Subject: Remote-controlled two-armed rescue machine

Hello,

We run the heavy rescue unit for a region with many old industrial buildings. After a fire or a collapse we can't send people in until rubble, pipes and doors have been cleared. We need a tracked machine with two arms that does this while the operator stays out of sight of it. We would buy two a year.

It has to drive through doorways 1,100 mm wide and 2,100 mm high, and weigh no more than 3,000 kg for our goods lifts and trailers. Away from the doorways it must climb, and stand on, a 20 degree slope with empty hands. It must also push rubble aside with 14 kN.

Each hand must carry 150 kg, both at once, 2.5 m ahead of the machine's centre of turn. The hands must also work 2.4 m above the floor and grasp things 150 mm thick. Often one hand will hold a piece while the other works on it. We'll add other tools later, so the hands must come off and go on with nobody near the machine.

There is no mains power on site. We need five hours of hard work between fills, and we fill from cans. Our chargers and spares are 12 V. Expect rain, dust and falling debris.

The operator works by radio and needs pictures from all round the machine and at the hands. If the link drops, everything must stop and hold its load. A stalled engine must be restarted from afar. People beside the machine must be able to stop it too.

We can pay about EUR 400,000 a machine, with any tooling included. How and where you have it made is up to you.

Regards,
Head of technical rescue

**Design reasoning**

**What the brief fixes**

The worst arm load is 150 kg (1,472 N) at full stretch, with the arm's own weight added. The worst ground load is the whole machine on one crawler. The doorway sets the width and the slope wants more of it, so those two conflict. At two machines a year, tooling has almost nothing to spread over.

**Width, power and layout**

1. **Sliding crawlers.** A fixed undercarriage about 1,020 mm wide would pass the door. It would put the rollers' outer treads only 458 mm from the centre, and I estimate that 438 mm is good for 15 degrees. So each crawler slides 150 mm. The machine is 980 mm wide over the belts for doors and 1,280 mm for work, with the treads at 588 mm. Each side frame has two 76.2 mm square beams in greased tubes. With 2,800 kg on one crawler, a beam carries 13.7 kN at 255 mm from its tube's mouth, if the load lies midway between the two. That is 3.5 kNm on 42 cm³, or 83 MPa. Loads held ahead put more on the front beam; its worst pose must be worked out before release.

2. **Diesel and oil.** Five hours at 11 kW is 55 kWh, about 400 kg of battery. It could replace ballast, but it can't be filled from a can. A three-cylinder diesel drives an 18 cm³ pump: 43 L/min at 2,400 rpm, or 28 L/min at 200 bar, which is 9.3 kW. The tank holds 21 L. At 0.3 L/kWh that is 6.4 hours at full power.

3. **Two arms on one slewing body, each with its own swing post.** Fixed booms 610 mm apart could not bring both hands to one short piece. Each post swings 30 degrees in and 60 out on a 50 mm king pin. At full stretch the arm's moment there is 7.1 kNm. Over 126 mm between bush centres that is 56 kN, or 28 MPa on a bush 40 mm long.

4. **Weight at the tail.** The engine sits behind the slew axis in a notch of six steel slabs. Each is 0.070 m² × 101.6 mm, or 56 kg, so there are 337 kg in all.

**Arms that reach 3 m**

5. **Proportions.** The boom is 1,074 mm between pins, the stick 701 mm, and the hand 760 mm from its pitch pin to the fingertips. The boom foot is 485 mm ahead of the slew axis, which gives 3.0 m of reach.

6. **Welded boxes.** A cast boom needs a pattern for four booms a year. Instead, 6.35 mm S355 sides and 4.76 mm walls are cut from plate and welded. The walls run on to the turned bosses, and a cap shuts the boom's box short of the elbow, so both boxes take twist.

7. **Axis by axis, need against what is there:**
   - Tracks: 0.64 kNm each on 20 degrees; 1.1 rated.
   - Slew: 1.45 kNm with both loads on a floor tilted 5 degrees, before the tail's weight helps; 2.5 rated.
   - Swing: 0.6 kNm on the same floor; 2.3 at the shortest lever.
   - Boom: 6.6 kNm level; 10.3 from a 65 mm bore at 200 bar. Fully raised with the stick level it is 4.2 against 4.7, the tightest boom pose.
   - Stick: 3.3 kNm; 4.8 at full stretch.
   - Tool pitch: 1.5 kNm; an estimated 1.7 at the ends of its range.
   - Roll: 0.22 kNm with the load 150 mm off axis; 0.30 rated.
   - Gauge: 8.6 kN to shove a crawler sideways at a friction of 0.7; 24 rated.
   - Blade: 0.6 kNm to lift it; 5 rated.

**Hands that change themselves**

8. **Gripper.** Two fingers turn on a common pivot. One 50 mm cylinder pushes their upper ends apart, which shuts the tips, and two links keep them centred. At 100 bar it pushes 19.6 kN on a 95 mm lever, which is 10.5 kN at the tips, 178 mm down. Holding 150 kg at a friction of 0.15 takes 4.9 kN. Each finger opens 28 degrees, 168 mm between the tips. On a piece 150 mm thick, straight faces would lean 25 degrees, and tan 25° = 0.47 against a friction of 0.15 would squeeze smooth ones out. So each toothed face is cranked in by 26 degrees above a ridge 10 mm from the tip, and stands upright on such a piece. Thinner ones are held between the ridges.

9. **Changer.** Springs shut four lock bolts and oil draws them back, so lost pressure can't drop a tool. Two guide pins of different diameters let it on one way only. Flat-face couplers join the oil lines.

**Stopping safely**

10. **Link loss.** The radio's watchdog, the controller and two stop buttons each drop the relay that feeds the valves. Spring brakes and load-holding valves then hold every axis. After a lost link the diesel runs on; the stop buttons cut its fuel too. The starter and fuel relays also answer to the radio.

**How the pieces are made**

- Frames, posts, booms, sticks: mostly S355 plate, laser or plasma cut, welded, then bored in line. The ring seats are faced after welding.
- Doors, hoods, baffle: 2.28 mm DC01, laser-cut, and bent where needed with standard tools.
- Pivot pins and shafts: 42CrMo4, turned. Bearing surfaces are induction-hardened and ground. Main pivots share 25, 30, 35 and 50 mm.
- Fingers: one in 42CrMo4, one in wear steel welded between S355 cheeks.
- Gripper shells, gear guards, board cover: PA12 sintered from powder, which needs no mould.
- Bought: engine, pump, 13 cylinders, travel drives, belts, slewing ring, roll bearings, valves, cameras, radios.

**Hoses and cables**

- A 12-way rotary joint with slip ring serves the undercarriage.
- Fourteen staggered fittings at the body's front feed the arms, partly through two wrapped bundles.
- A four-way union passes oil through each wrist.
- Every cable to the roof units has its own socket. The ten blade fuses lie under a hatch.

**Order of assembly and service**

1. Weld, bore, face and paint the frames; press in the bushes.
2. Pin the gauge cylinders into the centre frame, slide in the side frames and pin them to the cylinders.
3. Fit tensioners, idlers, rollers and drives; lever on the belts and tension them with grease; add the blade.
4. Fit the rotary joint and slewing ring; lower on the upper frame.
5. Fit the slew drive, swing cylinders and posts, valves, tanks, engine, cooler and ballast.
6. Fit the roof and electronics, lay the body's hoses and cables, close the covers.
7. Pin on booms, sticks and wrists; lock on the grippers; connect the arms' hoses and bleed.

Filler flaps and the battery locker's cover lift off their hinges. The ring's teeth and inner screws pass under a covered hole in the deck.

**Check against the brief**

- Doorway, 1,100 by 2,100 mm: met. 1,015 mm over the wrist hose ends with the arms straight ahead; 1,831 mm high with the arms lowered.
- Mass: met, 2,500 kg of the 3,000 allowed.
- 150 kg a hand at 2.5 m: the cylinders hold it. I estimate 75% of tipping at 2.8 m ahead; to be tested.
- 2.4 m height: met straight ahead, where the tool's pivot reaches 2.8 m.
- 150 mm grasp: met by calculation, with 158 mm between the ridges. Closed on 150 mm, each finger has turned 26.4 degrees, so its cranked face leans 0.4, and tan 0.4° = 0.007 against a friction of 0.15. Thinner pieces bear on the ridges alone and may tip about them. The hold on smooth pieces, thick and thin, and the pitch with a full load, which has 0.2 kNm to spare, are to be tested.
- Both hands on one piece: met by the swing. At 2.5 m ahead, 8 degrees inward brings each hand to the middle, and there are 30.
- 14 kN push: the tracks give 14.4 kN rated (1,100 N m / 0.153 m, twice), before belt losses, and need a friction of 0.57 on the ground. A tenth lost would leave 13 kN, so shoves use the drives' peak of 1,280 N m: 16.7 kN, or 15 after that loss. To be tested.
- 20 degree slope: the drive is enough. Standing is estimated good to 25 degrees wide; to be tested.
- Five hours: met by calculation, even with the tank nine tenths full.
- 12 V: met; the battery, starter, valve coils, controls and cameras all run on it.
- Pictures: cameras on the mast, both roof sides, front corners and wrists; coverage to be tested.
- Link loss, restart, stop buttons, tool change, rain, dust and debris: provided for, to be tested.
- Price: not costed, so EUR 400,000 isn't shown; it takes quotes for the made and bought parts, tooling included. Cut and welded plate, bent sheet, sintered covers and bought drives serve it.

**Weak spots, still open**

- On the narrow gauge the slope limit is about 15 degrees, and I estimate that two full loads may reach only 1.9 m over the side. By tilt sensor, encoders and cylinder pressures, the controller stops any move, driving included, that leads past these limits, past 2.8 m ahead with two full loads and, on the wide gauge, past 25 degrees empty or an estimated 2.5 m over the side with both loads. Those reaches are for level ground and shrink as it tilts; moves back inside stay free.
- The 980 mm blade doesn't cover the crawlers when they are wide. It needs an extension of 150 mm a side; the slots for them are in its ends, but the extensions aren't in the model yet.
- The roof hood limits how far a swung boom may rise, and the controller enforces that. Whether a swung hand still gets to 2.4 m must be worked out; if not, the hood has to be reshaped.
- The recoil spring sees 670 MPa on its stop (8 × 29 kN × 84 / π21³), and about 940 with the curvature factor, so it is preset after coiling.
- The swing post's ribs are estimated at 285 MPa, and the walls of the crawler beams' tubes at 275 MPa; to be tested. S355 would leave 1.2 and 1.3 to yield, where 1.5 is usual, so both are S460: 440 / 285 = 1.54 and 460 / 275 = 1.67. The ribs clear 1.5 by only 3%, too little to rely on with an estimated stress, so the stress at their welds must be worked out and their test must come before release.
- The large frames need a portable line borer.

design.py (build123d, millimetres) builds the pieces and their assembly, and ends with product, the parts list, where each made piece names the folder of its shop programs. Part 1 of 6:

FILE: design.py
"""Dual-arm tracked disaster response robot. x is forward, y to the robot's left, z up from the floor under the slew axis."""

import math
from collections import namedtuple

from build123d import *


Eye = namedtuple("Eye", "x y r")  # an outline runs round this centre
X, Y, Z = Vector(1, 0, 0), Vector(0, 1, 0), Vector(0, 0, 1)
RIGHT, LEFT = -1, 1

# ---- Stock and standard parts
SHEET, T3, T5, T6, T8, T10, T13, T16, T19, T25, T32, T100 = 2.28, 3.04, 4.76, 6.35, 7.94, 9.53, 12.7, 15.88, 19.05, 25.4, 31.75, 101.6
PITCH = {4: 0.7, 5: 0.8, 6: 1, 8: 1.25, 10: 1.5, 12: 1.75, 16: 2, 20: 2.5}
CLEAR = {4: 4.5, 5: 5.5, 6: 6.6, 8: 9, 10: 11, 12: 13.5, 16: 17.5, 20: 22}
HEX_HEAD = {6: (10, 4), 8: (13, 5.3), 10: (16, 6.4), 12: (18, 7.5), 16: (24, 10)}  # ISO 4017: across flats, height
CAP_HEAD = {4: (7, 3), 6: (10, 5), 8: (13, 6), 10: (16, 8), 12: (18, 10)}  # ISO 4762: diameter, key
BUTTON_HEAD = {6: (10.5, 3.3, 4), 8: (14, 4.4, 5)}  # ISO 7380: diameter, height, key
NUT = {10: (16, 8.4), 20: (30, 18)}  # ISO 4032: across flats, height
Clip = namedtuple("Clip", "groove thick slot lug back hole wide gap")  # DIN 471
CLIP = {16: Clip(15.2, 1, 1.1, 3.7, 2.2, 1.7, 3.4, 3.3), 20: Clip(19, 1.2, 1.3, 4, 2.6, 2, 3.8, 3.6), 25: Clip(23.9, 1.2, 1.3, 4.4, 3, 2, 4, 4.2), 30: Clip(28.6, 1.5, 1.6, 5, 3.5, 2, 4, 4.2)}
BUSH_OD, BUSH_PRESS = {20: 23, 25: 28, 30: 34, 35: 39, 50: 55}, 0.05  # ISO 3547 wrapped bushes, pressed into H7 seats; those of the pivots are lined, and run dry
SEAL_OD, SEAL_WIDE, SEAL_SEAT = {25: 40, 30: 47}, 7, 7.5  # DIN 3760 lip seals, in H8 seats
THRUST, PIN_DOWEL, DOWEL_SEAT = 1.9, (8, 20), 12  # bronze washers; ISO 2338 dowels
PIN_PLAY, END_PLAY, WELD_PLAY, SIDE_PLAY = 0.04, 0.5, 0.4, 0.5  # pins are f7
PIN_HEAD, PIN_TAIL, RELIEF = 5, 4, 2
PIN_SEAT, PIN_PRESS = 9, 0.04  # under its head a pin is s6 in the H7 of its lug, so that it turns in the bushes only
KEEPER, KEEPER_SCREWS, KEEPER_BITE, KEEPER_TAIL = (72, 30), ((-22, 18), (22, 18)), 5, 15  # axle keeper after DIN 15058
KEEPER_SLOT, KEEPER_DEEP = (-0.3, T6 + 0.3), KEEPER_BITE + 0.2
FORK_PIN, EYE_PIN, MAIN_PIN, KING_PIN = 25, 30, 35, 50
EYE_WIDE, EYE_BOSS, MAIN_BOSS = 50, 48, 56
EYE_GAP = EYE_WIDE / 2 + SIDE_PLAY

# ---- Cylinders: bore, rod, tube, closed length, stroke, and the lengths from the base pin to the tube's back and to the gland's face
Ram = namedtuple("Ram", "bore rod tube closed stroke back front")
GAUGE_RAM, BLADE_RAM, SWING_RAM = Ram(50, 25, 60, 370, 150, 36, 304), Ram(65, 35, 76, 574, 95, 62, 400), Ram(55, 30, 65, 375, 162, 36, 309)
BOOM_RAM, STICK_RAM, PITCH_RAM = Ram(65, 35, 76, 425, 260, 30, 383), Ram(60, 35, 70, 470, 305, 28, 430), Ram(55, 30, 65, 477, 245, 28, 390)
JAW_RAM = Ram(50, 25, 72, 58, 115, -235, 18)  # its base pin is a trunnion at the gland
RAM_CAP, PISTON, BAR = 22, 26, 200  # the cap holds the stroke encoder's head; each gland is 45 long or more

# ---- Crawlers, each about its belt's middle plane
TRACK_Y, GAUGE_TRAVEL, AXLE_X, AXLE_Z = 525, 150, 600, 180
BELT_WIDE, BELT_INNER, BELT_BACK, LINK_PITCH, LINKS = 230, 145, 160, 48, 70
SPROCKET_TEETH, TOOTH_TIP = 20, 159
TRACK_GAP = 67  # half the room between the side plates
OUTER_PLATE = ((-495, 62, 10), (655, 62, 50), (655, 268, 50), (450, 268, 15), (425, 222, 15), (-495, 222, 10))
INNER_PLATE = (*OUTER_PLATE[1:5], (-290, 222, 60), Eye(-AXLE_X, AXLE_Z, 118))
DRIVE_RIB, DRIVE_RIB_R, DRIVE_RIB_DEEP = ((-320, 40), (-708, 146)), 100, 60  # x and half height of its legs' ends and of its corners
COVER_POSTS, COVER_POST, COVER_PORT = [(x, AXLE_Z + s * z) for x, z in ((-681, 34), (-495, 58)) for s in (-1, 1)], 19.05, (-405, 187)  # a cover shuts the travel motor in
TRAY_X, TRAY_Y, TRAY_Z, SHIELD_GAP, SHIELD_LONG, SHIELD_TOP = -470, 220, 135, 10, 155, 245  # the motors' lines lie in a tray, and cross to it on shields that slide into it
DIAPHRAGM_X, DIAPHRAGM_LOW = (-425, -335), 130
IDLER_TIE, IDLER_TIE_GAP, IDLER_TIE_Z = (380, 420, 600), 32, 100  # its back, its bridge's front, its prongs' ends
GREASE_DOOR = ((66, 180), 76, 54)
TRACK_ROOF, TRACK_ROOF_X = ((-TRACK_GAP, 217), (-30, 255, 6), (30, 255, 6), (TRACK_GAP, 217)), (-425, 415)
BELT_SLIDER = ((-260, 255), (-60, 255), (-100, 324, 25), (-220, 324, 25))
ROLLER_X, ROLLER_D, ROLLER_BODY, TREAD, HORN_GROOVE = (-330, 0, 330), 90, 42, 28, 20
ROLLER_Z = AXLE_Z - BELT_INNER + ROLLER_D / 2
SHIM = 1.9  # at each end of a roller's shaft, for side plates welded to size; thinner or thicker sheet is picked to fill the gap as it comes out
ROLLER_SHAFT, WHEEL_PLAY, WHEEL_WASHER = 2 * (TRACK_GAP - SHIM) - 0.1, 0.2, 60
ROLLER_LONG, IDLER_HUB = ROLLER_SHAFT - 2 * (THRUST + WHEEL_PLAY), 76.4
DRIVE_SPIGOT, DRIVE_TAIL, DRIVE_PORTS, DRIVE_BOLTS, SPROCKET_BORE, SPROCKET_BOLTS = 140, 53, 60, 80, 150, 90  # travel drive: 8 M10 on each circle
BULKHEAD_X, SPRING_X, SPRING_D, SPRING_WIRE, RECOIL = -20, (160, 400), 105, 21, 20
ADJUSTER_BARREL, ADJUSTER_RAM, LET_DOWN = 56, 40, 45  # with the grease let out the idler comes back so far, and the belt's horns pass over it
SPRING_COILS, SPRING_PRELOAD = 6.5, 37  # 19 kN as fitted, which is more than twice the belt's pull, and 29 kN on its stop
YOKE_HIGH, YOKE_END, YOKE_PLAY, RAIL_X, RAIL_WIDE = 60, 645, 1.2, (TRACK_ROOF_X[1], 625), 20
ADJUSTER_BOLTS = ((-42, 0), (42, 0))

# ---- Centre frame
BEAM, BEAM_WALL, BEAM_LONG, BEAM_Z = 76.2, 7.94, 550, 170
TUBE, TUBE_WALL, TUBE_LONG = 88.9, 5.5, 540
COLLAR = (210, 130)  # round the mouths of each pair of tubes; the motor covers pass it as the gauge narrows
BEAM_X = {RIGHT: (-160, 260), LEFT: (-260, 160)}
GAUGE_RAM_X, GAUGE_LUG = 55, 45
GAUGE_EYE_Y = TRACK_Y - TRACK_GAP - T13 - GAUGE_LUG
GAUGE_BASE_Y = GAUGE_EYE_Y - GAUGE_RAM.closed - GAUGE_RAM.stroke
WEB_Y = GAUGE_LUG - GAUGE_BASE_Y + T13 / 2
CENTRE_TOP, CENTRE_X, CENTRE_Y = 262, 330, 240
DRUM_R, DRUM_ARC, SEAT_R, RING_Z, DECK_Z = 222, 359.8, (170, 240), 368, 420
SEAT_RECESS, DECK_RECESS, DECK_RECESS_R, SEAT_CLAMP_R = 4, 3, 215, 232  # faced after welding, they centre the two races
RING_R, RACE_R, RING_BOLTS, RING_BOLT_R = 257.5, 222, 16, (202.5, 242.5)
SLEW_MODULE, RING_TEETH, SLEW_TEETH, SLEW_FACE, SLEW_SHAFT = 4, 90, 17, 42, 32
SPLINES, SPLINE_ROOT, SPLINE_WIDE, SPLINE_PLAY = 6, 26, 6, 0.2  # ISO 14, 6 x 26 x 32, centred on its root
SLEW_MOTOR_Y = SLEW_MODULE * (RING_TEETH - SLEW_TEETH) / 2
JOINT_D, JOINT_BOLT_R, JOINT_TAIL, JOINT_HEAD, JOINT_FLATS, JOINT_FLOAT = 100, 64, 50, (108, 60), 96, 1

# ---- Blade
BLADE_PIVOT, BLADE_BASE, BLADE_EYE, BLADE_RANGE = (385, 200), (400, 335), (1000, 170), (-20, 20)
BLADE_WIDE, BLADE_X, BLADE_TOP, BLADE_KNEE, BLADE_R, BLADE_LEAN = 980, 1180, 348, 162, 200, 35
BLADE_BACK_X, BOX_TOP, BOX_FOOT, BOX_SLOPE, RIB_Y = 1120, 300, 100, 27, 335  # the box's floor slopes down to the lip, so far along the board from its knee
EDGE_WIDE, EDGE_LAND, EDGE_BEVEL, CORNER_GUARD = 80, 1.5, 30, (65, 42)
PUSH_Y, PUSH_BOSS, PUSH_Z = 185, 56, (148, 258)
BLADE_END = ((1135, 120, 10), (1238, 66), (1244, 70), (BLADE_X, BLADE_KNEE, BLADE_R), (BLADE_X, BLADE_TOP, 8), Eye(1138, 316, 32), (1116, 280, 20), (1116, 222, 8), (1066, 215, 15), (1066, 135, 15))
TIE_DOWN, BLADE_SLOTS = (1138, 316), ((1094, 158), (1094, 192))
GUARD_PADS, GUARD_SPAN, GUARD_RISE = (190, 340), (150, 540), 52

# ---- Slewing body, about the slew axis
SLEWED = 6
BODY_Y, TAIL_R, NOSE_R, FRONT_X = 472, 660, 430, 415  # the tail's flanks touch the circle TAIL_R and meet in a round nose
FLOOR, ROOF = DECK_Z + T32, 1262
EAVES = ROOF - T13
WALL_X, FIRE_X, TOWER_Y, REAR_POST_X = 192, -175, 262, (-447, -380)  # rear faces of the front wall and the fire wall
WALL_FRONT, FIRE_FRONT = WALL_X + T16, FIRE_X + T16
SWING_X, SWING_Y, SEAT_Z, TONGUE_Z, PEDESTAL_Y = 335, 305, 775, 944, 235
SWING_BASE, SWING_LEVER, SWING_LEVER_ANGLE, SWING_GUSSET, SWING_Z = (-120, 190), 110, 105, 110, 850
SWING_OUT, SWING_IN = 60, 30
WALL_COUPLING, WALL_BLOCK, WALL_OPENING = (110, 700), (64, 88, 64), (80, 56)
HATCH, HATCH_Z, HATCH_LAP = (340, 200), 1095, 25  # to the arms' valve banks
HATCH_SCREWS = [(y * (HATCH[0] + HATCH_LAP) / 2, z * (HATCH[1] + HATCH_LAP) / 2) for y in (-1, 1) for z in (-1, 1)]
FITTING_PANEL, FITTINGS, FITTING_PITCH, FITTING_AT = ((FRONT_X, FLOOR), (FRONT_X, 505, 10), (FRONT_X - 85, 590)), 14, 31, (34, 80)  # staggered, so that a spanner goes on each
GUARD_X, GUARD_Y, GUARD_Z, GUARD_NOTCH = 500, (250, 468), (490, 728), (365, 603)
SCANNER_AT, SCANNER_SCREWS = (456, 425), ((0, -20), (0, 20))
LONG_EDGE, SHORT_EDGE = GUARD_Y[1] - GUARD_Y[0], GUARD_Y[1] - GUARD_NOTCH[0]
EDGE_HIGH, EDGE_SCREW_IN = 22, 25
SKIRT_X, SKIRT_SCREWS = (-400, 392), (-350, -120, 110, 340)
DOOR_X, DOOR_TOP, DOOR_WRAP, DOOR_SCREW_Z = -418, 1203, 415, (500, 850, 1175)
DOOR_SCREW_X, TAIL_SCREW_X = (-400, WALL_X + T16 / 2), -434
DOOR_SCREWS = [(x, z) for x in DOOR_SCREW_X for z in DOOR_SCREW_Z]
VENTS, VENT_X, VENT_Z, VENT_PITCH, VENT_SLOPE, VENT_WIDE = 13, (-380, -230), 640, 25, 42, 14
HINGE_D, HINGE_OFF, HINGE_HALF, HINGE_PIN = 10, 7, 30, (6, 20)  # weld-on hinges: the axis stands so far off the face that each half is welded to
FLAP_X, FLAP_Z, FLAP_KNEE, FLAP_HEEL, FLAP_LOCK = 50, (945, 1180), ((205, 1133, 20), (120, 1180, 30)), 995, (110, 1025)
FLAP_OPENING, FLAP_HINGE_Y, FLAP_HINGE_Z, FLAP_OPEN = ((78, 965, 15), (180, 965, 15), (180, 1132, 15), (128, 1160, 15), (78, 1160, 15)), 392, (1010, 1095), 90
LOCKER_X, LOCKER_Z, LOCKER_OPENING, LOCKER_LOCK, HANDLE_AT, HANDLE = (212, 392), (454, 748), (140, 735), (292, 646), (298, 537), (90, 22, 8)
LOCKER_HINGE_Z, LOCKER_OPEN, PEDESTAL_BEND = (580, 665), 164.5, 15  # wide open, its handle lies on the front guard
CAM_LOCK, LOCK_PLUG, LOCK_DEEP, CAM_THICK, CAM_BITE, DOOR_PLUG = 19, 13, 12, 2, 10, (52, 723)
TAIL_ARC, TAIL_VENTS, TAIL_VENT_PITCH, TAIL_VENT_Z, TAIL_PIPE = 44.5, 33, 2.6, 1155, (70, 1120)
FLANK_VENTS, FLANK_VENT_PITCH, FLANK_VENT_FROM, FLANK_VENT_Z = 6, 20, 35, (610, 850, 1090)
RIM_X, RIM_Z = (-415, 180), 1205
SLABS, SLAB_X, SLAB_Y, SLAB_NOTCH, SLAB_HOLE, SLAB_ROD = 6, -505, 340, (-625, 210), 24, ((-545, -285), (-545, 285))

# ---- Inside the body
CRANK, FAN, ENGINE_FEET, MOUNT_HIGH = (-360, 640), (-335, 790), [(x, y) for x in (-485, -235) for y in (-170, 85)], 40
SUMP_PLUG, EARTH_BOLTS = (-360, -40), ((120, -170), (-548, 0))  # the battery's earth and the engine's
PUMP_Y, PUMP_BOLTS = 215, (-53, 53)  # SAE A: 82.55 pilot, two bolts 106 apart
COOLER_Y, COOLER_BACK, SHROUD_Y, COOLER_FEET = -420, -355, -287, ((-350, -440), (-235, -440))
BAFFLE_SCREWS, BAFFLE_PORT = [(FAN[0] + x, z) for x in (-110, 110) for z in (569, 991)], (-290, 1020)
SILENCER_AT, SILENCER_BOLTS, SILENCER_Z = (-490, -20), ((-32, 0), (32, 0)), 905
CLEANER_AT, BOTTLE_AT, SEPARATOR_AT, FILTER_AT, BRACKET_BOLTS = (-40, 1205), (-250, 1090), (285, 900), (398, 1040), (-45, 45)
OIL_FILTER_AT, TAKE_OFF = (400, 760), (-480, -100, 620)  # the engine's oil filter hangs behind the left door, on hoses from an adaptor in its own place
TANK, TANK_X, TANK_Z, TANK_EAR = (320, 190, 400), 16, 880, 25  # 21 L each: diesel on the right, oil on the left
TANK_BOLTS = [(x, z * (TANK[2] + TANK_EAR) / 2 + z * 2) for x in (-45, 45) for z in (-1, 1)]
NECK_D, NECK_THREAD, NECK_HIGH, NECK_X, NECK_OUT = 50, 36, 30, 90, {1: 45, -1: 110}  # out from the web: the upper necks and the lower
FACET, FILLER_X, FILLER_DOWN = 100, 110, 45  # the filler stands on a facet at 45 degrees, and looks out through the flap
SENDER_HEAD, SENDER_LONG = 30, 400
ELBOW_BORE, ELBOW_RISE, ELBOW_OUT, COCK_RISE = 28, 40, 50, 35  # 43 L/min flows through the elbows at 1.2 m/s
PORT, BATTERY_PORT = 50, (-215, 520)
FIRE_PORTS = {"fuel": (-315, 620), "fuel return": (-315, 1200), "starter": (-215, 505), "cooler": (-150, 560), "pressure": (185, 540), "loom": (185, 1020), "suction": (330, 612), "oil return": (320, 1145)}
BATTERY, BATTERY_X, BATTERY_FRAME, POLE_HIGH = (127, 187, 203), 300, 12, 24  # JIS B19
BATTERY_AT = (BATTERY_X, -PEDESTAL_Y - T6 - BATTERY_FRAME - BATTERY[1] / 2)
BATTERY_BOLTS, ISOLATOR_AT = [(BATTERY_X + x, 625) for x in (-25, 25)], (BATTERY_X, 712)
POLES = ((-38, 65), (-38, -65))  # plus, minus
VALVE_SECTIONS, VALVE_PITCH, VALVE_BOLTS = 6, 38, [(x, y) for x in (-138, 138) for y in (-35, 35)]
ARM_VALVE_AT, BASE_VALVE_Z, SWITCH_VALVE_X = (16, 1060), 680, 118
MOTOR_PILOT = 82
SLEW_MOTOR_BOLTS = [(x, y) for x in (-50, 50) for y in (-42, 42)]
TORQUE_BOLTS = ((-90, 0), (90, 0))
SIGHT_AT, SIGHT_HOLE, SIGHT_SCREWS = (0, -186), 56, ((-44, 0), (44, 0))  # over the ring's teeth and screws, which pass under it one by one
GREASE_POINTS, NIPPLE_Z, UNION_HIGH = ((179, -20), (231, 20)), 478, 12  # over the teeth and over the race; their nipples stand on the fitting panel

# ---- Roof
ROOF_Y, ROOF_X, HOOD_TOP = 479, 350, 1500
HOOD_Y, HOOD_X, HOOD_SLOPE, HOOD_FOOT = 425, -45, (235, 1420), 25
HOOD_SCREW_Y = (-330, 0, 330)
POD_X, POD_EAVE, POD_SCREW_X = 48, 1385, (-126, -42, 42, 126)
REAR_HOOD_X, REAR_HOOD_SCREW_X = (-452, -340), (-430, -362)
MID_HOOD_Y, MID_HOOD_SCREW_X, MID_HOOD_NOTCH = 295, (-326, -100), (-312, -158)  # its feet pass the side cameras
FUSE_HATCH, FUSE_HATCH_X, FUSE_HATCH_LAP, CLINCH_HOLE = (160, 220), -238, 20, 8.7
FUSE_HATCH_SCREWS = [(x * 60, y * (FUSE_HATCH[1] + FUSE_HATCH_LAP) / 2) for x in (-1, 1) for y in (-1, 1)]
ROOF_BOLTS = [(x + T16 / 2, y) for x in (FIRE_X, WALL_X) for y in (-405, -150, 150, 405)]
MAST_AT, MAST, MAST_WALL, MAST_TOP, MAST_FLANGE, MAST_BOLTS = (-396, -375), 101.6, 3, 1640, 150, [(x, y) for x in (-63, 63) for y in (-63, 63)]
SIDE_CAMERA_AT, SIDE_CAMERA_Z, SIDE_CAMERA_BOLTS = (-235, 400), 1398, ((-45, 30), (45, 30), (-45, -30), (45, -30))
DOME_AT, ANTENNA_AT = (268, 410), (-285, 215)
PANEL_Z, STOP_Y, KEY_Y, REAR_PORT_Y = 1400, 435, -365, (-175, -120, 120)  # a stop at each rear corner and the key are worked from the sides, away from the tail pipe
BOARD, BOARD_AT, STANDOFF = (160, 100), [(80, y) for y in (-108, 0, 108)], 12
BOARD_HOLES = [(x, y) for x in (-74, 0, 74) for y in (-44, 44)]
BOARD_SUPPLY, BOARD_BUS, BOARD_COILS, SOCKET_HIGH = (-68, 0), (68, 0), ((-20, -40), (-20, 40)), 12
BOARD_ROOM, BOARD_WALL, GASKET, GLAND = (170, 326, 60), 3, (6, 3), 16  # the gasket is squeezed by a third
BOARD_COVER_SCREWS = [(x, y) for x in (-101, 101) for y in (-135, -45, 45, 135)]
UNIT_AT = {"controller": (70, -300), "radio": (70, 290), "encoder": (285, 0), "fuses": (-255, 0), "data": (-260, 205), "tilt": (-260, -205)}
UNIT_SIZE = {"controller": (160, 130, 60), "radio": (160, 110, 45), "encoder": (70, 260, 50), "fuses": (130, 200, 70), "data": (110, 100, 36), "tilt": (50, 76, 30)}
UNIT_SOCKETS = {"controller": (5, 3), "radio": (1, 2), "encoder": (1, 8), "fuses": (2, 6), "data": (2, 2), "tilt": (1, 1)}  # along x and y, one for each cable
SOCKET, SOCKET_PITCH, FUSE_LID = (20, 14), 32, (56, 180, 12)
PANEL_HOLE, LOOM_HOLE, CAMERA_LEAD_Z, LOOM_Z = 22.3, 72, 1310, 1390
HOSE, TWIN_HOSE, WIDE_HOSE, SUCTION, WRAP, LOOM, LEAD = 12, 18, 26, 42, 56, 9, 6
ROOF_PORTS = ((-15, -205), (-15, 205), (-110, 0))

# ---- Swing post, about the king pin
POST_GAP, KING_TUBE, KING_PLAY = 53.5, 88, 1.2
FOOT, BOOM_EYE = (150, 1115), (203, 968)
POST_SIDE = ((10, 783, 5), (178, 783, 30), (238, 890, 80), (238, 1030, 80), Eye(*FOOT, 48), (0, 1044, 20), (0, 1000, 8), (28, 996, 10), (28, 930, 20), (10, 900, 30))
POST_RIB, POST_RIB_Z, POST_RIB_X, POST_BACK = T25, (790, 885), (18, 150), (85, 1040)  # two ribs carry the arm's side load into the king tube

# ---- Boom, about its foot pin
BOOM_Y, ELBOW, BOOM_BASE, STICK_BASE, BOOM_RANGE = 50, (980, 440), (500, 225), (365, 318), (-51, 59)
BOOM_BASE_WIDE, BOOM_EYE_WIDE = 80, 2 * (POST_GAP - SIDE_PLAY)  # the boom cylinder's eyes are cross tubes that fill the boom and the post
BOOM_SIDE = (Eye(0, 0, 46), (245, 238, 60), (400, 252, 60), Eye(*BOOM_BASE, 42), (575, 345, 60), (640, 392, 60), (915, 392, 10), (915, 494, 10), (322, 516, 300))
BOOM_BOX_X, BOOM_CAP_X, BOX_VENT = 885, 870, 5  # the box reaches as near to the elbow as the stick allows, and its cap has a vent for welding
BOOM_BACK, BOOM_BELLY = ((BOOM_BOX_X, 489), (325, 509, 285)), ((372, 405, 120), (BOOM_BOX_X, 398))  # both run on to the foot boss
CHEEK = ((790, 386, 4), (925, 388, 120), Eye(*ELBOW, 45), (915, 506, 150), (772, 503, 3), (885, 446, 26))
LIFT_EYE_AT, LIFT_EYE = 405, (72, 50)
BOOM_SEAM = ((243, 243), (186, 291))
COUPLING_AT, COUPLING_EARS, COUPLING_BOLTS = ((125, 165), 52), 112, ((-44, 0), (44, 0))  # on the inboard side: place and slope
COUPLING, COUPLING_HIGH, HOSE_PITCH = 132, 64, 26  # two rows of five ports on each of two faces
BOOM_GUIDES, STICK_GUIDES, GUIDE = (((400, 410), 20), ((720, 447), 0)), (((62, -190), -68),), (84, 36, 7)  # window, and the bar round it

# ---- Stick, about the elbow pin
STICK_Y, STICK_EYE, PITCH_BASE, ROCKER_AT, TIP, STICK_RANGE = 42, (-55, -165), (132, 50), (220, -497), (285, -640), (-83, 37)
STICK_SIDE = (Eye(*STICK_EYE, 36), (-30, -250, 80), (60, -300, 150), Eye(*TIP, 36), (108, -140, 150), (100, -25, 25), Eye(*PITCH_BASE, 38), (45, 72, 60), Eye(0, 0, 46), (-30, -88, 30))
STICK_KNEE, STICK_VENT_AT = (-17, -141, 10), 60  # the rear wall's bend, and its vent for welding so far below it; both walls run from boss to boss
STICK_SEAMS, STICK_SEAM = (((3, -111), -73), ((44, 0), -69)), 150  # where each weld starts, its slope, and their length
LINK_Y, TIP_BOSS = 46, 52
ROCKER_END, PITCH_RANGE = (447, -507), (-90, 70)  # the cylinder bottoms at -92, and the linkage's dead centre lies at -103

# ---- Wrist and gripper, about the top of the roll axis
TOOL_TILT, WRIST_TIP, WRIST_LINK = 17.5, (-55, 90), (50, 62)
WRIST_R, LOBE_R, GOOSENECK_X, GOOSENECK_RIBS, CAMERA_PLUG = 109, 60, -135, 20, (13, 8)
EAR_ARCH, UNION_PORT_Z = (24, 26), 14  # the union's hoses leave through the inboard ear, out of the stick's way
ROLL_MODULE, ROLL_TEETH, ROLL_PINION_TEETH, ROLL_SHAFT, ROLL_KEY = 2.5, 66, 22, 25, (8, 3.3)
ROLL_MOTOR_Y = ROLL_MODULE * (ROLL_TEETH + ROLL_PINION_TEETH) / 2
ROLL_MOTOR_BOLTS, ROLL_PILOT, ROLL_PORTS = ((-53, ROLL_MOTOR_Y), (53, ROLL_MOTOR_Y)), 63, ((-17, 50), (17, 62))
ROLL_FACE, ROLL_PINION_TOP, PORT_BLOCK_Y, ADAPTOR_LONG, FERRULE = 30, -11, 52, 16, (32, 60)  # a ferrule's end, out from its port and up
GUARD_R, GUARD_FLANGE, GUARD_SCREW_R, GUARD_LOW = 38, 54, 47, -54
BEARING, BEARING_Z, BEARING_BOLT_R, BEARING_BOLTS, BEARING_SINK = (90, 210, 25), -50, (56, 93.5), 12, 8.6  # crossed roller ring RU148
UNION_STEM, GEAR_TOP, GEAR_WEB, HUB_R, HUB_BORE, HUB_SPIGOT = 40, -18, -30, 72, 76, 4
HUB_PILOT, HOUSING_PLAY = BEARING[0] - 0.06, 0.15
HOUSING_BORE, HOUSING_NOTCH, NOTCH_Z, HOUSING_DOWEL_R = 173, 68, BEARING_Z - 1, 97.5
BELL_D, BELL_BORE, BELL_ROOF, BELL_Z, BELL_BOLT_R, BELL_WINDOW = 210, 176, 17, -165, 96.5, (84, 48, 9, -118)
BELL_TOP = BEARING_Z - BEARING[2]
CHANGER, CHANGER_GAP, LATCH_X = (270, 230), 30, 112
LOCK_BOLT, LOCK_STROKE, LOCK_PISTON = 14, 28, (20, 60, 70)  # the piston's diameter, and its faces from the middle
LATCH_SLOT = (17, 14.4)
GUIDE_PINS, GUIDE_SEAT, GUIDE_BORES, GUIDE_OUT = ((0, -132), (0, 132)), 16, (20, 24), 30  # two sizes, so that a tool goes on one way only
MASTER_Z = BELL_Z - T16
TOOL_Z = MASTER_Z - CHANGER_GAP
LOCK_Z, HEAD_Z = MASTER_Z - CHANGER_GAP / 2, TOOL_Z - T16
NOSE, NOSE_Z = 45, TOOL_Z - 12
LATCH_SCREWS, LOCK_EARS, UNION_BOLTS = (-13, 13), [(x, y) for x in (-14, 14) for y in (-85, 85)], ((0, -42), (0, 42))
HEAD, HEAD_BOLTS = (196, 196), [(x, y) for x in (-78, 78) for y in (-55, 55)]
JAW_Z, JAW_TAIL, JAW_LONG, JAW_OPEN, SYNC_LINK = -490, (85, 95), 178, 28, 90
PIVOT_PIN, JAW_PIN, SYNC_PIN, DOWEL = 25, 20, 16, 12
LEVER_Y, LEVER_FINGER = T32 / 2 + T25, 31  # the lever finger is ground to run between the cheeks
CHEEK_Y = LEVER_Y + T13 + T25
SYNC_Y = (LEVER_Y + T13 + 1, LEVER_Y + T13 + 1.5 + T6)
SLIDER_Z = JAW_TAIL[1] + math.sqrt(SYNC_LINK**2 - JAW_TAIL[0] ** 2)
JAW_RIDGE, JAW_CRANK = 168, math.tan(math.radians(26))  # above their ridges the tips' faces are cranked in, to stand parallel on a piece 150 thick
JAW_NOTCHES, NOTCH_PITCH, NOTCH_DEEP = 3, 10, 4  # the teeth of the tips
JAW_TEETH = [(x + JAW_CRANK * (JAW_RIDGE + z), z, *r) for k in range(JAW_NOTCHES) for top in [-136 - k * NOTCH_PITCH]
             for x, z, *r in ((0.3, top - 1), (0.3 + NOTCH_DEEP, top - NOTCH_PITCH / 2, 2), (0.3, top + 1 - NOTCH_PITCH))]
FINGER = ((0.3, -62, 3), (18, -90, 12), (0.3 + JAW_CRANK * (JAW_RIDGE - 134), -134, 6), *JAW_TEETH, (0.3, -JAW_RIDGE), (0.3, -JAW_LONG), (8, -JAW_LONG, 3), (58, -132, 40), (68, -85, 80))
FINGER_TIP, FINGER_TAPER = 16, 8  # thickness at the tip, and degrees a side
FINGER_DOWEL, FINGER_BOLT = (-58, -14), (-52, 16)
SHELL, SHELL_Z, SHELL_WALL, SHELL_SLEEVE = (216, 105), (-543, -262), 4, 9
SHELL_SCREWS = [(x, z) for x in (-66, 66) for z in (-290, -356, -422, -488)]
PIVOT_HOLE = 36
WINDOW, WINDOW_Z, FRAME_WIDE = (112, 128), -381, 13
WINDOW_SCREWS = [(y * (WINDOW[0] + FRAME_WIDE) / 2, z * (WINDOW[1] + FRAME_WIDE) / 2) for y in (-1, 1) for z in (-1, 1)] + [(y, -(WINDOW[1] + FRAME_WIDE) / 2) for y in (-20, 20)]
GOOSENECK = ((GOOSENECK_X, -36), (-152, -72), (-195, -96), (-245, -118), (-262, -160), (-257, -190))
JAW_CAMERA_WAY, TIE_AT, TIED = (0.26, 0, -0.966), 0.525, 10.5  # the tie's place along the neck, and the lead's distance from it


# ---- Features that many pieces share
def turn(point, degrees):
    a = math.radians(degrees)
    return (point[0] * math.cos(a) - point[1] * math.sin(a), point[0] * math.sin(a) + point[1] * math.cos(a))


def ring(radius, count, first=0):
    return [turn((radius, 0), first + 360 * k / count) for k in range(count)]


def moved(points, to):
    return [(x + to[0], y + to[1]) for x, y in points]


def bearing_to(a, b):
    return math.degrees(math.atan2(b[1] - a[1], b[0] - a[0]))


def facing(point, way):
    """A place whose z points along way."""
    return Plane(origin=point, x_dir=Y if abs(way.X) > 0.5 else X, z_dir=way).location


def on_top(points, z):
    return [Pos(x, y, z) for x, y in points]


def beneath(points, z):
    return [facing((x, y, z), -Z) for x, y in points]


def beside(points, y):
    """Places at (x, z) on the plane y, looking away from the middle."""
    return [facing((x, y, z), Y if y > 0 else -Y) for x, z in points]


def both_sides(points, y):
    return beside(points, -y) + beside(points, y)


def outline(*corners):
    """A face, anticlockwise through corners (x, y), rounded corners (x, y, radius) and Eyes."""
    lines = []
    for a, b in zip(corners, corners[1:] + corners[:1]):
        ra, rb = (c.r if isinstance(c, Eye) else 0 for c in (a, b))
        angle = bearing_to(a, b) - math.degrees(math.asin((rb - ra) / math.dist(a[:2], b[:2])))
        out = Vector(turn((0, -1), angle))
        lines.append([Vector(a[:2]) + out * ra, Vector(b[:2]) + out * rb, Vector(turn((1, 0), angle))])
    arcs = []
    for corner, before, after in zip(corners, lines[-1:] + lines, lines):
        if len(corner) == 3:
            if not isinstance(corner, Eye):
                back = corner[2] * math.tan(math.radians(before[2].get_angle(after[2])) / 2)
                before[1], after[0] = before[1] - before[2] * back, after[0] + after[2] * back
            arcs.append(Edge.make_tangent_arc(before[1], before[2], after[0]))
    face = Face(Wire.combine(arcs + [Edge.make_line(a, b) for a, b, _ in lines if (b - a).length > 1e-6])[0])
    return face if face.normal_at().Z > 0 else -face


def folded(points, thick):
    """The section of a bent sheet: one face runs through points (x, y, inner radius), the metal lies to their left."""
    ways = [bearing_to(a, b) for a, b in zip(points, points[1:])]
    face, back = [], []
    for p, before, after in zip(points, ways[:1] + ways, ways + ways[-1:]):
        bend = (after - before + 180) % 360 - 180
        dx, dy = turn((0, thick / math.cos(math.radians(bend / 2))), before + bend / 2)
        face.append((p[0], p[1], *[r + thick * (bend > 0) for r in p[2:]]))
        back.append((p[0] + dx, p[1] + dy, *[r + thick * (bend < 0) for r in p[2:]]))
    return outline(*face, *back[::-1])


def box_outline(x0, x1, y0, y1, *radius):
    return outline((x0, y0, *radius), (x1, y0, *radius), (x1, y1, *radius), (x0, y1, *radius))


def spur(module, teeth, backlash, tip=1, root=1.25):
    """An involute gear's outline, 20 degrees, with a tooth on +x."""
    pitch, pressure = module * teeth / 2, math.radians(20)
    base, low, high = pitch * math.cos(pressure), pitch - root * module, pitch + tip * module
    roll = lambda r: math.tan(a := math.acos(min(base / r, 1))) - a
    half = lambda r: math.degrees((math.pi * module / 2 - backlash) / (2 * pitch) + roll(pitch) - roll(r))
    start = max(base, low)
    radii, round_off = (start, (start + high) / 2, high), min(0.38 * module, 0.6 * (start - low))
    edges = []
    for k in range(teeth):
        at = lambda r, side, k=k: turn((r, 0), 360 * k / teeth + side * half(r))
        edges += [Edge.make_three_point_arc(*(at(r, side) for r in radii)) for side in (-1, 1)]
        foot = lambda side, k=k: turn(at(low, side, k), side * math.degrees(round_off / low))
        edges += [Edge.make_line(at(high, -1), at(high, 1)), Edge.make_line(foot(1), foot(-1, k + 1))]
        for side in (-1, 1) if start > low else ():
            top, middle = at(low + 1.6 * round_off, side), turn(at(low + round_off / 2, side), side * math.degrees(0.3 * round_off / low))
            edges += [Edge.make_line(at(start, side), top), Edge.make_three_point_arc(top, middle, foot(side))]
    face = Face(Wire.combine(edges)[0])
    return face if face.normal_at().Z > 0 else -face


def holes(d, points):
    with Locations(*[tuple(p) for p in points]):
        Circle(d / 2, mode=Mode.SUBTRACT)


def drill(d, depth, places):
    with Locations(*places):
        Cylinder(d / 2, depth, align=(Align.CENTER, Align.CENTER, Align.MAX), mode=Mode.SUBTRACT)


def tap(d, depth, places):
    """Blind threads, with the core hole three pitches deeper."""
    drill(d, depth, places)
    drill(round(d - PITCH[d], 1), depth + 3 * PITCH[d], places)


def block(x, y, z, mode=Mode.ADD):
    with Locations((sum(x) / 2, sum(y) / 2, sum(z) / 2)):
        Box(abs(x[1] - x[0]), abs(y[1] - y[0]), abs(z[1] - z[0]), mode=mode)


def rod(d, start, end, mode=Mode.ADD):
    way = Vector(end) - Vector(start)
    add(Solid.make_cylinder(d / 2, way.length, Plane(origin=start, z_dir=way)), mode=mode)


def lathe(*profile, mode=Mode.ADD):
    """Revolves a profile of (radius, z) about z."""
    revolve(Plane.XZ * outline(*profile), Axis.Z, mode=mode)


def hexagon(flats, z0, z1, mode=Mode.ADD):
    extrude(Pos(0, 0, z0) * outline(*ring(flats / math.sqrt(3), 6)), amount=z1 - z0, mode=mode)


def keeper_place(centre, pin, angle):
    """Where a keeper's edge lies in its pin's slot, in the plane of the lug; angle points from the pin to the keeper."""
    return Pos(*centre) * Rot(0, 0, angle - 90) * Pos(0, pin / 2 - KEEPER_BITE)


def keeper_holes(centre, pin, angle):
    return [tuple((keeper_place(centre, pin, angle) * Pos(*p)).position)[:2] for p in KEEPER_SCREWS]


# ---- Fasteners, pins, bushes and cylinders, by size
def hex_bolt(d, length):
    flats, high = HEX_HEAD[d]
    with BuildPart() as bolt:
        hexagon(flats, 0, high)
        lathe((0, -length), (d / 2 - 0.6, -length), (d / 2, 0.6 - length), (d / 2, 0), (0, 0))
    return bolt.part


def cap_screw(d, length):
    head, key = CAP_HEAD[d]
    with BuildPart() as screw:
        lathe((0, -length), (d / 2 - 0.5, -length), (d / 2, 0.5 - length), (d / 2, 0), (head / 2, 0), (head / 2, 0.9 * d), (head / 2 - 0.1 * d, d), (0, d))
        hexagon(key, d / 2, d, Mode.SUBTRACT)
    return screw.part


def button_screw(d, length):
    head, high, key = BUTTON_HEAD[d]
    with BuildPart() as screw:
        lathe((0, -length), (d / 2 - 0.6, -length), (d / 2, 0.6 - length), (d / 2, 0), (head / 2, 0), (head / 2, 0.3 * high), (0.38 * head, 0.7 * high), (0.22 * head + 0.1, high), (0, high))
        hexagon(key, 0.4 * high, high, Mode.SUBTRACT)
    return screw.part


def tapping_screw(length):
    with BuildPart() as screw:
        lathe((0, -length), (0.4, -length), (2.1, 3.4 - length), (2.1, 0), (4, 0), (4, 2), (2.6, 3.5), (0, 3.5))
    return screw.part


def nut(d):
    flats, high = NUT[d]
    with BuildPart() as part:
        hexagon(flats, 0, high)
        rod(d, (0, 0, 0), (0, 0, high), Mode.SUBTRACT)
    return part.part


def circlip(d):
    size = CLIP[d]
    inner, across = size.groove / 2, (size.gap + size.wide) / 2
    with BuildPart() as clip:
        with BuildSketch():
            with Locations((0, 0.2 * size.back)):
                Circle(inner + 0.8 * size.back)
            add(box_outline(-across - size.wide / 2, across + size.wide / 2, -d, -0.6 * inner))
            Circle(inner + size.lug, mode=Mode.INTERSECT)
            Circle(inner, mode=Mode.SUBTRACT)
            add(box_outline(-size.gap / 2, size.gap / 2, -d, 0), mode=Mode.SUBTRACT)
            holes(size.hole, [(x, -math.sqrt((inner + size.lug - size.hole) ** 2 - across**2)) for x in (-across, across)])
        extrude(amount=size.thick)
    return clip.part


def sleeve(bore, d, length, edge=0.5):
    """A boss, bush or spacer, from z = 0 downward."""
    with BuildPart() as part:
        r, R = bore / 2, d / 2
        lathe((r + edge, -length), (R - edge, -length), (R, edge - length), (R, -edge), (R - edge, 0), (r + edge, 0), (r, -edge), (r, edge - length))
    return part.part


def bush(d, length):
    return sleeve(d, BUSH_OD[d] + BUSH_PRESS, length, 0.3)


def clip_pin(d, grip, press=PIN_PRESS):
    """A headed pin with a seat, a circlip groove, and a relief for the grinding wheel; the head stands on z = 0."""
    groove, slot = CLIP[d].groove / 2, CLIP[d].slot
    r, near, head = (d - PIN_PLAY) / 2, -grip - END_PLAY, d / 2 + 3
    end = near - slot - PIN_TAIL
    seat = [(r, -PIN_SEAT), ((d + press) / 2, -PIN_SEAT), ((d + press) / 2, -RELIEF)] if press else [(r, -RELIEF)]
    with BuildPart() as pin:
        lathe((0, end), (r - 1, end), (r, end + 1), (r, near - slot), (groove, near - slot), (groove, near), (r, near),
              *seat, (r - 0.3, -RELIEF), (r - 0.3, 0), (head, 0), (head, PIN_HEAD - 1), (head - 1, PIN_HEAD), (0, PIN_HEAD))
    return pin.part


def keeper_pin(d, grip):
    """A plain pin, with a slot for its keeper on +y just above z = 0."""
    r, end = (d - PIN_PLAY) / 2, -grip - 2
    with BuildPart() as pin:
        lathe((0, end), (r - 1.5, end), (r, end + 1.5), (r, KEEPER_TAIL - 1.5), (r - 1.5, KEEPER_TAIL), (0, KEEPER_TAIL))
        block((-d, d), (d / 2 - KEEPER_DEEP, d), KEEPER_SLOT, Mode.SUBTRACT)
    return pin.part


def ram_end(way, fork, deep, neck, wide):
    """A cylinder's eye, bored for two bushes, or its fork for a lug of that thickness, about the origin; the cylinder lies toward way along x."""
    pin, half = (FORK_PIN, wide / 2) if fork else (EYE_PIN, 18)
    rod(pin + 25, (0, -wide / 2, 0), (0, wide / 2, 0))
    block((0, way * neck), (-half, half), (-16, 16))
    rod(pin if fork else BUSH_OD[pin], (0, -wide, 0), (0, wide, 0), Mode.SUBTRACT)
    if fork:
        block((-way * 30, way * deep), (-fork / 2 - SIDE_PLAY, fork / 2 + SIDE_PLAY), (-30, 30), Mode.SUBTRACT)


def barrel(ram, fork=0, pipe=0, wide=EYE_WIDE):
    """Base pin along y at the origin, rod toward +x; the holding valve and its feed pipe lie on -z."""
    back, r = ram.back, ram.tube / 2
    with BuildPart() as part:
        rod(ram.tube, (back, 0, 0), (ram.front, 0, 0))
        rod(ram.tube + 4, (ram.front - 26, 0, 0), (ram.front - 4, 0, 0))
        chamfer(part.edges().filter_by(GeomType.CIRCLE).sort_by(Axis.X)[0], 5)
        ram_end(1, fork, 34, back + 8, wide)
        block((ram.front - 85, ram.front - 40), (-17, 17), (-r - 22, 6 - r))
        if pipe:
            rod(10, (pipe, 0, -r - 12), (ram.front - 85, 0, -r - 12))
            rod(18, (pipe, 0, 4 - r), (pipe, 0, -r - 20))
        inside = back + RAM_CAP
        rod(ram.bore, (inside, 0, 0), (inside + PISTON + ram.stroke, 0, 0), Mode.SUBTRACT)
        rod(ram.rod + 0.1, (inside, 0, 0), (ram.front, 0, 0), Mode.SUBTRACT)
    return part.part


def piston_rod(ram, fork=0, wide=EYE_WIDE):
    """Rod pin along y at the origin, the piston toward -x."""
    tail = ram.back + RAM_CAP - ram.closed
    with BuildPart() as part:
        rod(ram.bore - 0.1, (tail, 0, 0), (tail + PISTON, 0, 0))
        rod(ram.rod, (tail, 0, 0), (-55 if fork else -35, 0, 0))
        ram_end(-1, fork, 54, 64 if fork else 36, wide)
    return part.part


def make_keeper():
    with BuildPart() as keeper:
        with BuildSketch():
            add(box_outline(-KEEPER[0] / 2, KEEPER[0] / 2, 0, KEEPER[1], 4))
            holes(CLEAR[8], KEEPER_SCREWS)
        extrude(amount=T6)
    return keeper.part


def make_short_bolt_m8():
    return hex_bolt(8, 16)


def make_clip_16():
    return circlip(16)


def make_clip_20():
    return circlip(20)


def make_clip_25():
    return circlip(25)


def make_clip_30():
    return circlip(30)


def make_bush_20():
    return bush(20, 30)


def make_bush_25():
    return bush(25, 25)


def make_bush_30():
    return bush(30, 30)


def make_bush_35():
    return bush(35, 25)


def make_bush_50():
    return bush(50, 40)


def make_short_bush():
    return bush(25, 12)


def make_trunnion_bush():
    return bush(20, 12)


def make_eye_bush():
    return bush(30, 20)


def make_link_bush():
    return bush(30, 15)


def make_roller_bush():
    return bush(25, 25)


def make_idler_bush():
    return bush(30, 30)


def lip_seal(d):
    """The air side lies on z = 0 and the grease below it; its spring is left out"""
    r, R, w = (d - PIN_PLAY) / 2, (SEAL_OD[d] + BUSH_PRESS) / 2, SEAL_WIDE
    with BuildPart() as seal:
        lathe((R, -w), (R, 0), (r + 1.5, 0), (r, -0.5), (r + 1.5, -2), (r, -5), (r + 1.6, 0.4 - w), (r + 2.5, 0.4 - w), (r + 2.5, -2), (R - 2, -2), (R - 2, -w))
    return seal.part


def make_roller_seal():
    return lip_seal(25)


def make_idler_seal():
    return lip_seal(30)


def bronze_washer(bore, d):
    with BuildPart() as washer:
        with BuildSketch():
            Circle(d / 2)
            holes(bore + 0.4, [(0, 0)])
        extrude(amount=-THRUST)
    return washer.part


def make_roller_washer():
    return bronze_washer(25, WHEEL_WASHER)


def make_idler_washer():
    return bronze_washer(30, WHEEL_WASHER)


def dowel(d, length):
    with BuildPart() as pin:
        lathe((0, 0), (0.4 * d, 0), (d / 2, 0.1 * d), (d / 2, length - 0.1 * d), (0.4 * d, length), (0, length))
    return pin.part


def make_small_dowel():
    return dowel(*PIN_DOWEL)


def make_bolt_m8():
    return hex_bolt(8, 25)


def make_bolt_m10():
    return hex_bolt(10, 25)


def make_bolt_m12():
    return hex_bolt(12, 30)


def make_cover_screw():
    return button_screw(6, 12)


def make_guard_screw():
    return button_screw(6, 16)


# ---- Crawlers
def belt_place(links):
    """The place so many links along the belt from the rear of the sprocket, z looking outward, on the line between the axles."""
    arc = SPROCKET_TEETH / 2
    run = LINKS / 2 - arc
    half, at = divmod(links + arc / 2, LINKS / 2)
    place = Pos(-AXLE_X, 0, 0) * Rot(0, 180 + 180 * at / arc, 0) if at <= arc else Pos((at - arc) * LINK_PITCH - AXLE_X, 0, 0)
    return Rot(0, 180 * half, 0) * place


def make_rubber_track():
    with BuildPart() as crown:
        with BuildSketch(Plane.XZ):
            SlotCenterToCenter(2 * AXLE_X, 2 * AXLE_Z)
        extrude(amount=BELT_WIDE / 2, both=True)
        chamfer(crown.faces().sort_by(Axis.Y)[0].edges() + crown.faces().sort_by(Axis.Y)[-1].edges(), 13)
    lugs = []
    for k in range(LINKS):
        s = 1 if k % 2 else -1
        plan = outline((-38, s * 15), (16, s * 15), (44, s * 118), (-16, s * 118))
        lugs.append(belt_place(k + 0.5) * Solid.extrude(Pos(0, 0, BELT_INNER + 2) * plan, Z * 40))
    horn = Solid.extrude(Plane.XZ * outline((-7, BELT_INNER - 22), (7, BELT_INNER - 22), (13, BELT_INNER + 4), (-13, BELT_INNER + 4)), Y * 14)
    with BuildPart() as belt:
        add(lugs)
        add(crown.part, mode=Mode.INTERSECT)
        with BuildSketch(Plane.XZ):
            SlotCenterToCenter(2 * AXLE_X, 2 * BELT_BACK)
            SlotCenterToCenter(2 * AXLE_X, 2 * BELT_INNER, mode=Mode.SUBTRACT)
        extrude(amount=BELT_WIDE / 2, both=True)
        add([belt_place(k + 0.5) * Pos(0, y, 0) * horn for k in range(LINKS) for y in (-31, 17)])
        with Locations(*[belt_place(k) * Pos(0, 0, BELT_INNER + 8) for k in range(LINKS)]):
            Box(28, 26, 24, mode=Mode.SUBTRACT)  # the sprocket's teeth go in between the steel cores
    return belt.part


def make_track_outer_plate():
    with BuildPart() as plate:
        with BuildSketch(Plane.XZ):
            add(outline(*OUTER_PLATE))
            holes(CLEAR[12], [(x, ROLLER_Z) for x in ROLLER_X])
            with Locations(GREASE_DOOR[0]):
                RectangleRounded(*GREASE_DOOR[1:], 20, mode=Mode.SUBTRACT)
        extrude(amount=T10 / 2, both=True)
    return plate.part


def drive_bolts(radius):
    return [(x - AXLE_X, z + AXLE_Z) for x, z in ring(radius, 8)]

def make_track_inner_plate():
    with BuildPart() as plate:
        with BuildSketch(Plane.XZ):
            add(outline(*INNER_PLATE))
            holes(CLEAR[12], [(x, ROLLER_Z) for x in ROLLER_X])
            holes(DRIVE_SPIGOT + 0.6, [(-AXLE_X, AXLE_Z)])
            holes(CLEAR[10], drive_bolts(DRIVE_BOLTS))
        extrude(amount=T13 / 2, both=True)
    return plate.part


def make_drive_rib():
    """It stands on the inner plate round the travel drive, and carries the belt's pull into the frame's box."""
    (end, narrow), (back, wide) = DRIVE_RIB
    with BuildPart() as rib:
        section = folded(((end, AXLE_Z + narrow), (back, AXLE_Z + wide, DRIVE_RIB_R), (back, AXLE_Z - wide, DRIVE_RIB_R), (end, AXLE_Z - narrow)), T8)
        extrude(Plane.XZ * section, amount=DRIVE_RIB_DEEP / 2, both=True)
    return rib.part


def make_cover_post():
    with BuildPart() as post:
        rod(COVER_POST, (0, 0, 0), (0, 0, DRIVE_RIB_DEEP))
        tap(8, 16, [Pos(0, 0, DRIVE_RIB_DEEP)])
    return post.part


def make_motor_cover():
    (end, narrow), (back, wide) = DRIVE_RIB
    with BuildPart() as cover:
        with BuildSketch(Plane.XZ):
            add(outline((end, AXLE_Z + narrow, 4), (back, AXLE_Z + wide, DRIVE_RIB_R + T8), (back, AXLE_Z - wide, DRIVE_RIB_R + T8), (end, AXLE_Z - narrow, 4)))
            holes(CLEAR[8], COVER_POSTS)
            holes(LOOM_HOLE, [COVER_PORT])
        extrude(amount=T5 / 2, both=True)
    return cover.part


def make_hose_shield():
    back, floor = TRAY_X + SHIELD_GAP, TRAY_Z + SHIELD_GAP
    with BuildPart() as shield:
        extrude(Plane.XZ * folded(((-CENTRE_X - SHIELD_GAP, floor), (back, floor, 6), (back, SHIELD_TOP)), T5), amount=SHIELD_LONG / 2, both=True)
    return shield.part


def frame_section():
    """The room between the side plates, under the roof."""
    (_, eaves), _, (ridge, top, radius), _ = TRACK_ROOF
    slope = math.atan2(top - eaves, TRACK_GAP - ridge)
    eaves, ridge = eaves - T5 / math.cos(slope), ridge - T5 * math.tan(slope / 2)
    return outline((-TRACK_GAP, DIAPHRAGM_LOW), (TRACK_GAP, DIAPHRAGM_LOW), (TRACK_GAP, eaves), (ridge, top - T5, radius), (-ridge, top - T5, radius), (-TRACK_GAP, eaves))


def make_track_diaphragm():
    with BuildPart() as plate:
        extrude(Plane.YZ * frame_section(), amount=T13)
    return plate.part


def make_idler_tie():
    """It ties the side plates together under the yoke, and its prongs stiffen them beside the idler."""
    back, bridge, end = IDLER_TIE
    half = [(back, TRACK_GAP), (end, TRACK_GAP), (end, TRACK_GAP - 12), (bridge + 45, IDLER_TIE_GAP, 60), (bridge, IDLER_TIE_GAP, 8)]
    with BuildPart() as tie:
        extrude(outline(*[(x, -y, *r) for x, y, *r in half], *half[::-1]), amount=T13)
    return tie.part


def make_track_roof():
    with BuildPart() as roof:
        extrude(Plane.YZ.offset(TRACK_ROOF_X[0]) * folded(TRACK_ROOF[::-1], T5), amount=TRACK_ROOF_X[1] - TRACK_ROOF_X[0])
    return roof.part


def make_belt_slider():
    with BuildPart() as slider:
        extrude(Plane.XZ * outline(*BELT_SLIDER), amount=T19 / 2, both=True)
    return slider.part


def make_spring_bulkhead():
    with BuildPart() as plate:
        with BuildSketch(Plane.YZ):
            add(frame_section())
            holes(26, [(0, AXLE_Z)])
            holes(CLEAR[10], moved(ADJUSTER_BOLTS, (0, AXLE_Z)))
        extrude(amount=T19)
    return plate.part


def make_idler_rail():
    with BuildPart() as rail:
        extrude(box_outline(*RAIL_X, -RAIL_WIDE / 2, RAIL_WIDE / 2), amount=T10 / 2, both=True)
    return rail.part


def square_tube(size, wall, length):
    with BuildPart() as tube:
        with BuildSketch():
            RectangleRounded(size, size, wall + 2)
            RectangleRounded(size - 2 * wall, size - 2 * wall, 2, mode=Mode.SUBTRACT)
        extrude(amount=length)
    return tube.part


def make_gauge_beam():
    """It slides in its tube on grease."""
    return square_tube(BEAM, BEAM_WALL, BEAM_LONG)


def fork_lug(reach, thick, bore):
    """A lug for a cylinder's fork: the pin is at the origin, the root at -x."""
    with BuildPart() as lug:
        with BuildSketch():
            add(outline((-reach, -36), Eye(0, 0, 27), (-reach, 36)))
            holes(bore, [(0, 0)])
        extrude(amount=thick / 2, both=True)
    return lug.part


def make_cylinder_lug():
    return fork_lug(GAUGE_LUG, T19, FORK_PIN)


def make_fork_pin():
    return clip_pin(FORK_PIN, EYE_WIDE, press=0)


def make_gauge_barrel():
    return barrel(GAUGE_RAM, fork=T19)


def make_gauge_rod():
    return piston_rod(GAUGE_RAM, fork=T19)


def make_travel_motor():
    """z points outward, from the belt's middle plane."""
    seat = -TRACK_GAP
    with BuildPart() as motor:
        lathe((0, seat - 40), (58, seat - 40), (64, seat - 34), (64, seat - 18), (DRIVE_SPIGOT / 2, seat - 12), (DRIVE_SPIGOT / 2, seat), (92, seat), (92, seat + 16), (72, seat + 16), (72, seat + 30), (45, seat + 30), (45, 50), (0, 50))
        block((0, DRIVE_PORTS), (-32, 32), (seat - DRIVE_TAIL, seat - 36))  # counterbalance valve
        drill(10, 16, beneath(ring(DRIVE_BOLTS, 8), seat))
    return motor.part


def make_travel_hub():
    seat = -T19 / 2
    with BuildPart() as hub:
        lathe((45.05, -36.5), (76, -36.5), (76, seat - 16), (102, seat - 16), (102, seat), (SPROCKET_BORE / 2 - 0.03, seat), (SPROCKET_BORE / 2 - 0.03, 88), (68, 95), (0, 95), (0, 50.5), (45.05, 50.5))
        drill(10, 16, on_top(ring(SPROCKET_BOLTS, 8), seat))
        drill(14, 3, on_top(ring(42, 2, 90), 95))  # oil plugs
    return hub.part


def make_sprocket():
    step, corners = 360 / SPROCKET_TEETH, []
    for k in range(SPROCKET_TEETH):
        corners += [(*turn(p, k * step), 3) for p in ((BELT_INNER - 0.6, -12), (TOOTH_TIP, -6), (TOOTH_TIP, 6), (BELT_INNER - 0.6, 12))]
    with BuildPart() as sprocket:
        with BuildSketch():
            add(outline(*corners))
            holes(SPROCKET_BORE, [(0, 0)])
            holes(CLEAR[10], ring(SPROCKET_BOLTS, 8))
        extrude(amount=T19 / 2, both=True)
    return sprocket.part


def make_sprocket_screw():
    return cap_screw(10, 35)


def wheel(d, *rim):
    """A wheel for a shaft of d, alike on both sides: its rim runs from the hub's face inward. Grease fills the room between its two seals."""
    bore, seat, face = BUSH_OD[d] / 2, SEAL_OD[d] / 2, rim[0][1]
    half = [(bore, face - SEAL_SEAT - 0.5), (bore + 0.5, face - SEAL_SEAT), (seat, face - SEAL_SEAT), (seat, face - 0.5), (seat + 0.5, face), *rim]
    with BuildPart() as part:
        lathe(*[(r, -z) for r, z in half], *half[::-1])
    return part.part


def make_idler():
    hub, web, tread = IDLER_HUB / 2, BELT_INNER - 24, TREAD / 2
    return wheel(30, (34, hub), (35, hub - 1), (35, 26), (web - 1, 26), (web, 25), (web, tread), (BELT_INNER - 2, tread), (BELT_INNER, tread - 2))


def make_track_roller():
    """The belt's horns pass in its two grooves; the outer treads carry it over the sprocket holes."""
    r, floor, face, tread = ROLLER_D / 2, ROLLER_BODY / 2, ROLLER_LONG / 2, TREAD / 2
    return wheel(25, (r - 2, face), (r, face - 2), (r, tread + HORN_GROOVE), (floor, tread + HORN_GROOVE), (floor, tread), (r, tread))


def shaft(d, length, thread):
    r = (d - PIN_PLAY) / 2
    with BuildPart() as part:
        lathe((0, -length), (r - 1, -length), (r, 1 - length), (r, -1), (r - 1, 0), (0, 0))
        if thread:
            tap(thread, 26, [Pos(), facing((0, 0, -length), -Z)])
    return part.part


def make_roller_shaft():
    return shaft(25, ROLLER_SHAFT, 12)


def make_roller_shim():
    with BuildPart() as shim:
        with BuildSketch():
            Circle(WHEEL_WASHER / 2)
            holes(CLEAR[12], [(0, 0)])
        extrude(amount=-SHIM)
    return shim.part


def make_idler_axle():
    return shaft(30, 2 * (TRACK_GAP - YOKE_PLAY), 0)


YOKE_Y = TRACK_GAP - YOKE_PLAY - T25 / 2


def make_yoke_arm():
    with BuildPart() as arm:
        with BuildSketch(Plane.XZ):
            add(outline((SPRING_X[1] + T19, -YOKE_HIGH / 2), (YOKE_END, -YOKE_HIGH / 2, 8), (YOKE_END, YOKE_HIGH / 2, 8), (SPRING_X[1] + T19, YOKE_HIGH / 2)))
            holes(30, [(AXLE_X, 0)])
        extrude(amount=T25 / 2, both=True)
        drill(8, YOKE_END - AXLE_X, [facing((YOKE_END, 0, 0), X)])
    return arm.part


def make_axle_set_screw():
    with BuildPart() as screw:
        lathe((0, -25), (3.4, -25), (4, -24.4), (4, 0), (0, 0))
        hexagon(4, -5, 0, Mode.SUBTRACT)
    return screw.part


def make_yoke_bridge():
    with BuildPart() as bridge:
        with BuildSketch(Plane.YZ):
            Rectangle(2 * (TRACK_GAP - YOKE_PLAY), YOKE_HIGH)
            Circle(SPRING_D / 2)
            holes(CLEAR[16], [(0, 0)])
        extrude(amount=T19)
    return bridge.part


def make_recoil_spring():
    with BuildPart() as spring:
        with BuildSketch():
            Circle(SPRING_D / 2)
            Circle(SPRING_D / 2 - SPRING_WIRE, mode=Mode.SUBTRACT)
        extrude(amount=SPRING_X[1] - SPRING_X[0])
    return spring.part


ADJUSTER_LONG = SPRING_X[1] - RECOIL - BULKHEAD_X - T19


def make_grease_cylinder():
    """z points forward from the bulkhead; its nose guides the spring and stops the yoke, and its valve looks at the outer plate's opening. Its ram is drawn as set, in one with the barrel"""
    face, nose, barrel_r, ram_r = BULKHEAD_X + T19, SPRING_D / 2 - SPRING_WIRE - 1, ADJUSTER_BARREL / 2, ADJUSTER_RAM / 2
    seat, valve = SPRING_X[0] - face, GREASE_DOOR[0][0] - face
    collar, gland = seat - 10, seat - 10 - LET_DOWN
    with BuildPart() as unit:
        lathe((0, -16), (12.5, -16), (12.5, 0), (barrel_r, 0), (barrel_r, gland), (ram_r, gland), (ram_r, collar), (SPRING_D / 2, collar), (SPRING_D / 2, seat), (nose, seat), (nose, ADJUSTER_LONG), (0, ADJUSTER_LONG))
        extrude(outline(Eye(-42, 0, 12), Eye(0, 0, 30), Eye(42, 0, 12), Eye(0, 0, 30)), amount=16)
        extrude(Plane.YZ * outline(*moved(ring(11, 6), (0, valve))), amount=barrel_r + 16)
        rod(6.5, (0, 0, valve), (barrel_r + 28, 0, valve))  # nipple
        drill(10, 16, beneath(ADJUSTER_BOLTS, 0))
        drill(16, 42, [Pos(0, 0, ADJUSTER_LONG)])
    return unit.part


def make_adjuster_bolt():
    return hex_bolt(10, 35)


def make_recoil_bolt():
    return hex_bolt(16, 70)


# ---- Centre frame
TUBE_X = sorted(BEAM_X[RIGHT] + BEAM_X[LEFT])
TUBE_PITCH, TUBE_PAIRS = TUBE_X[1] - TUBE_X[0], [((a + b) / 2, BEAM_Z) for a, b in zip(BEAM_X[RIGHT], BEAM_X[LEFT])]
TUBE_FRONT, CENTRE_DECK = TUBE_X[-1] + TUBE / 2, CENTRE_TOP + T13
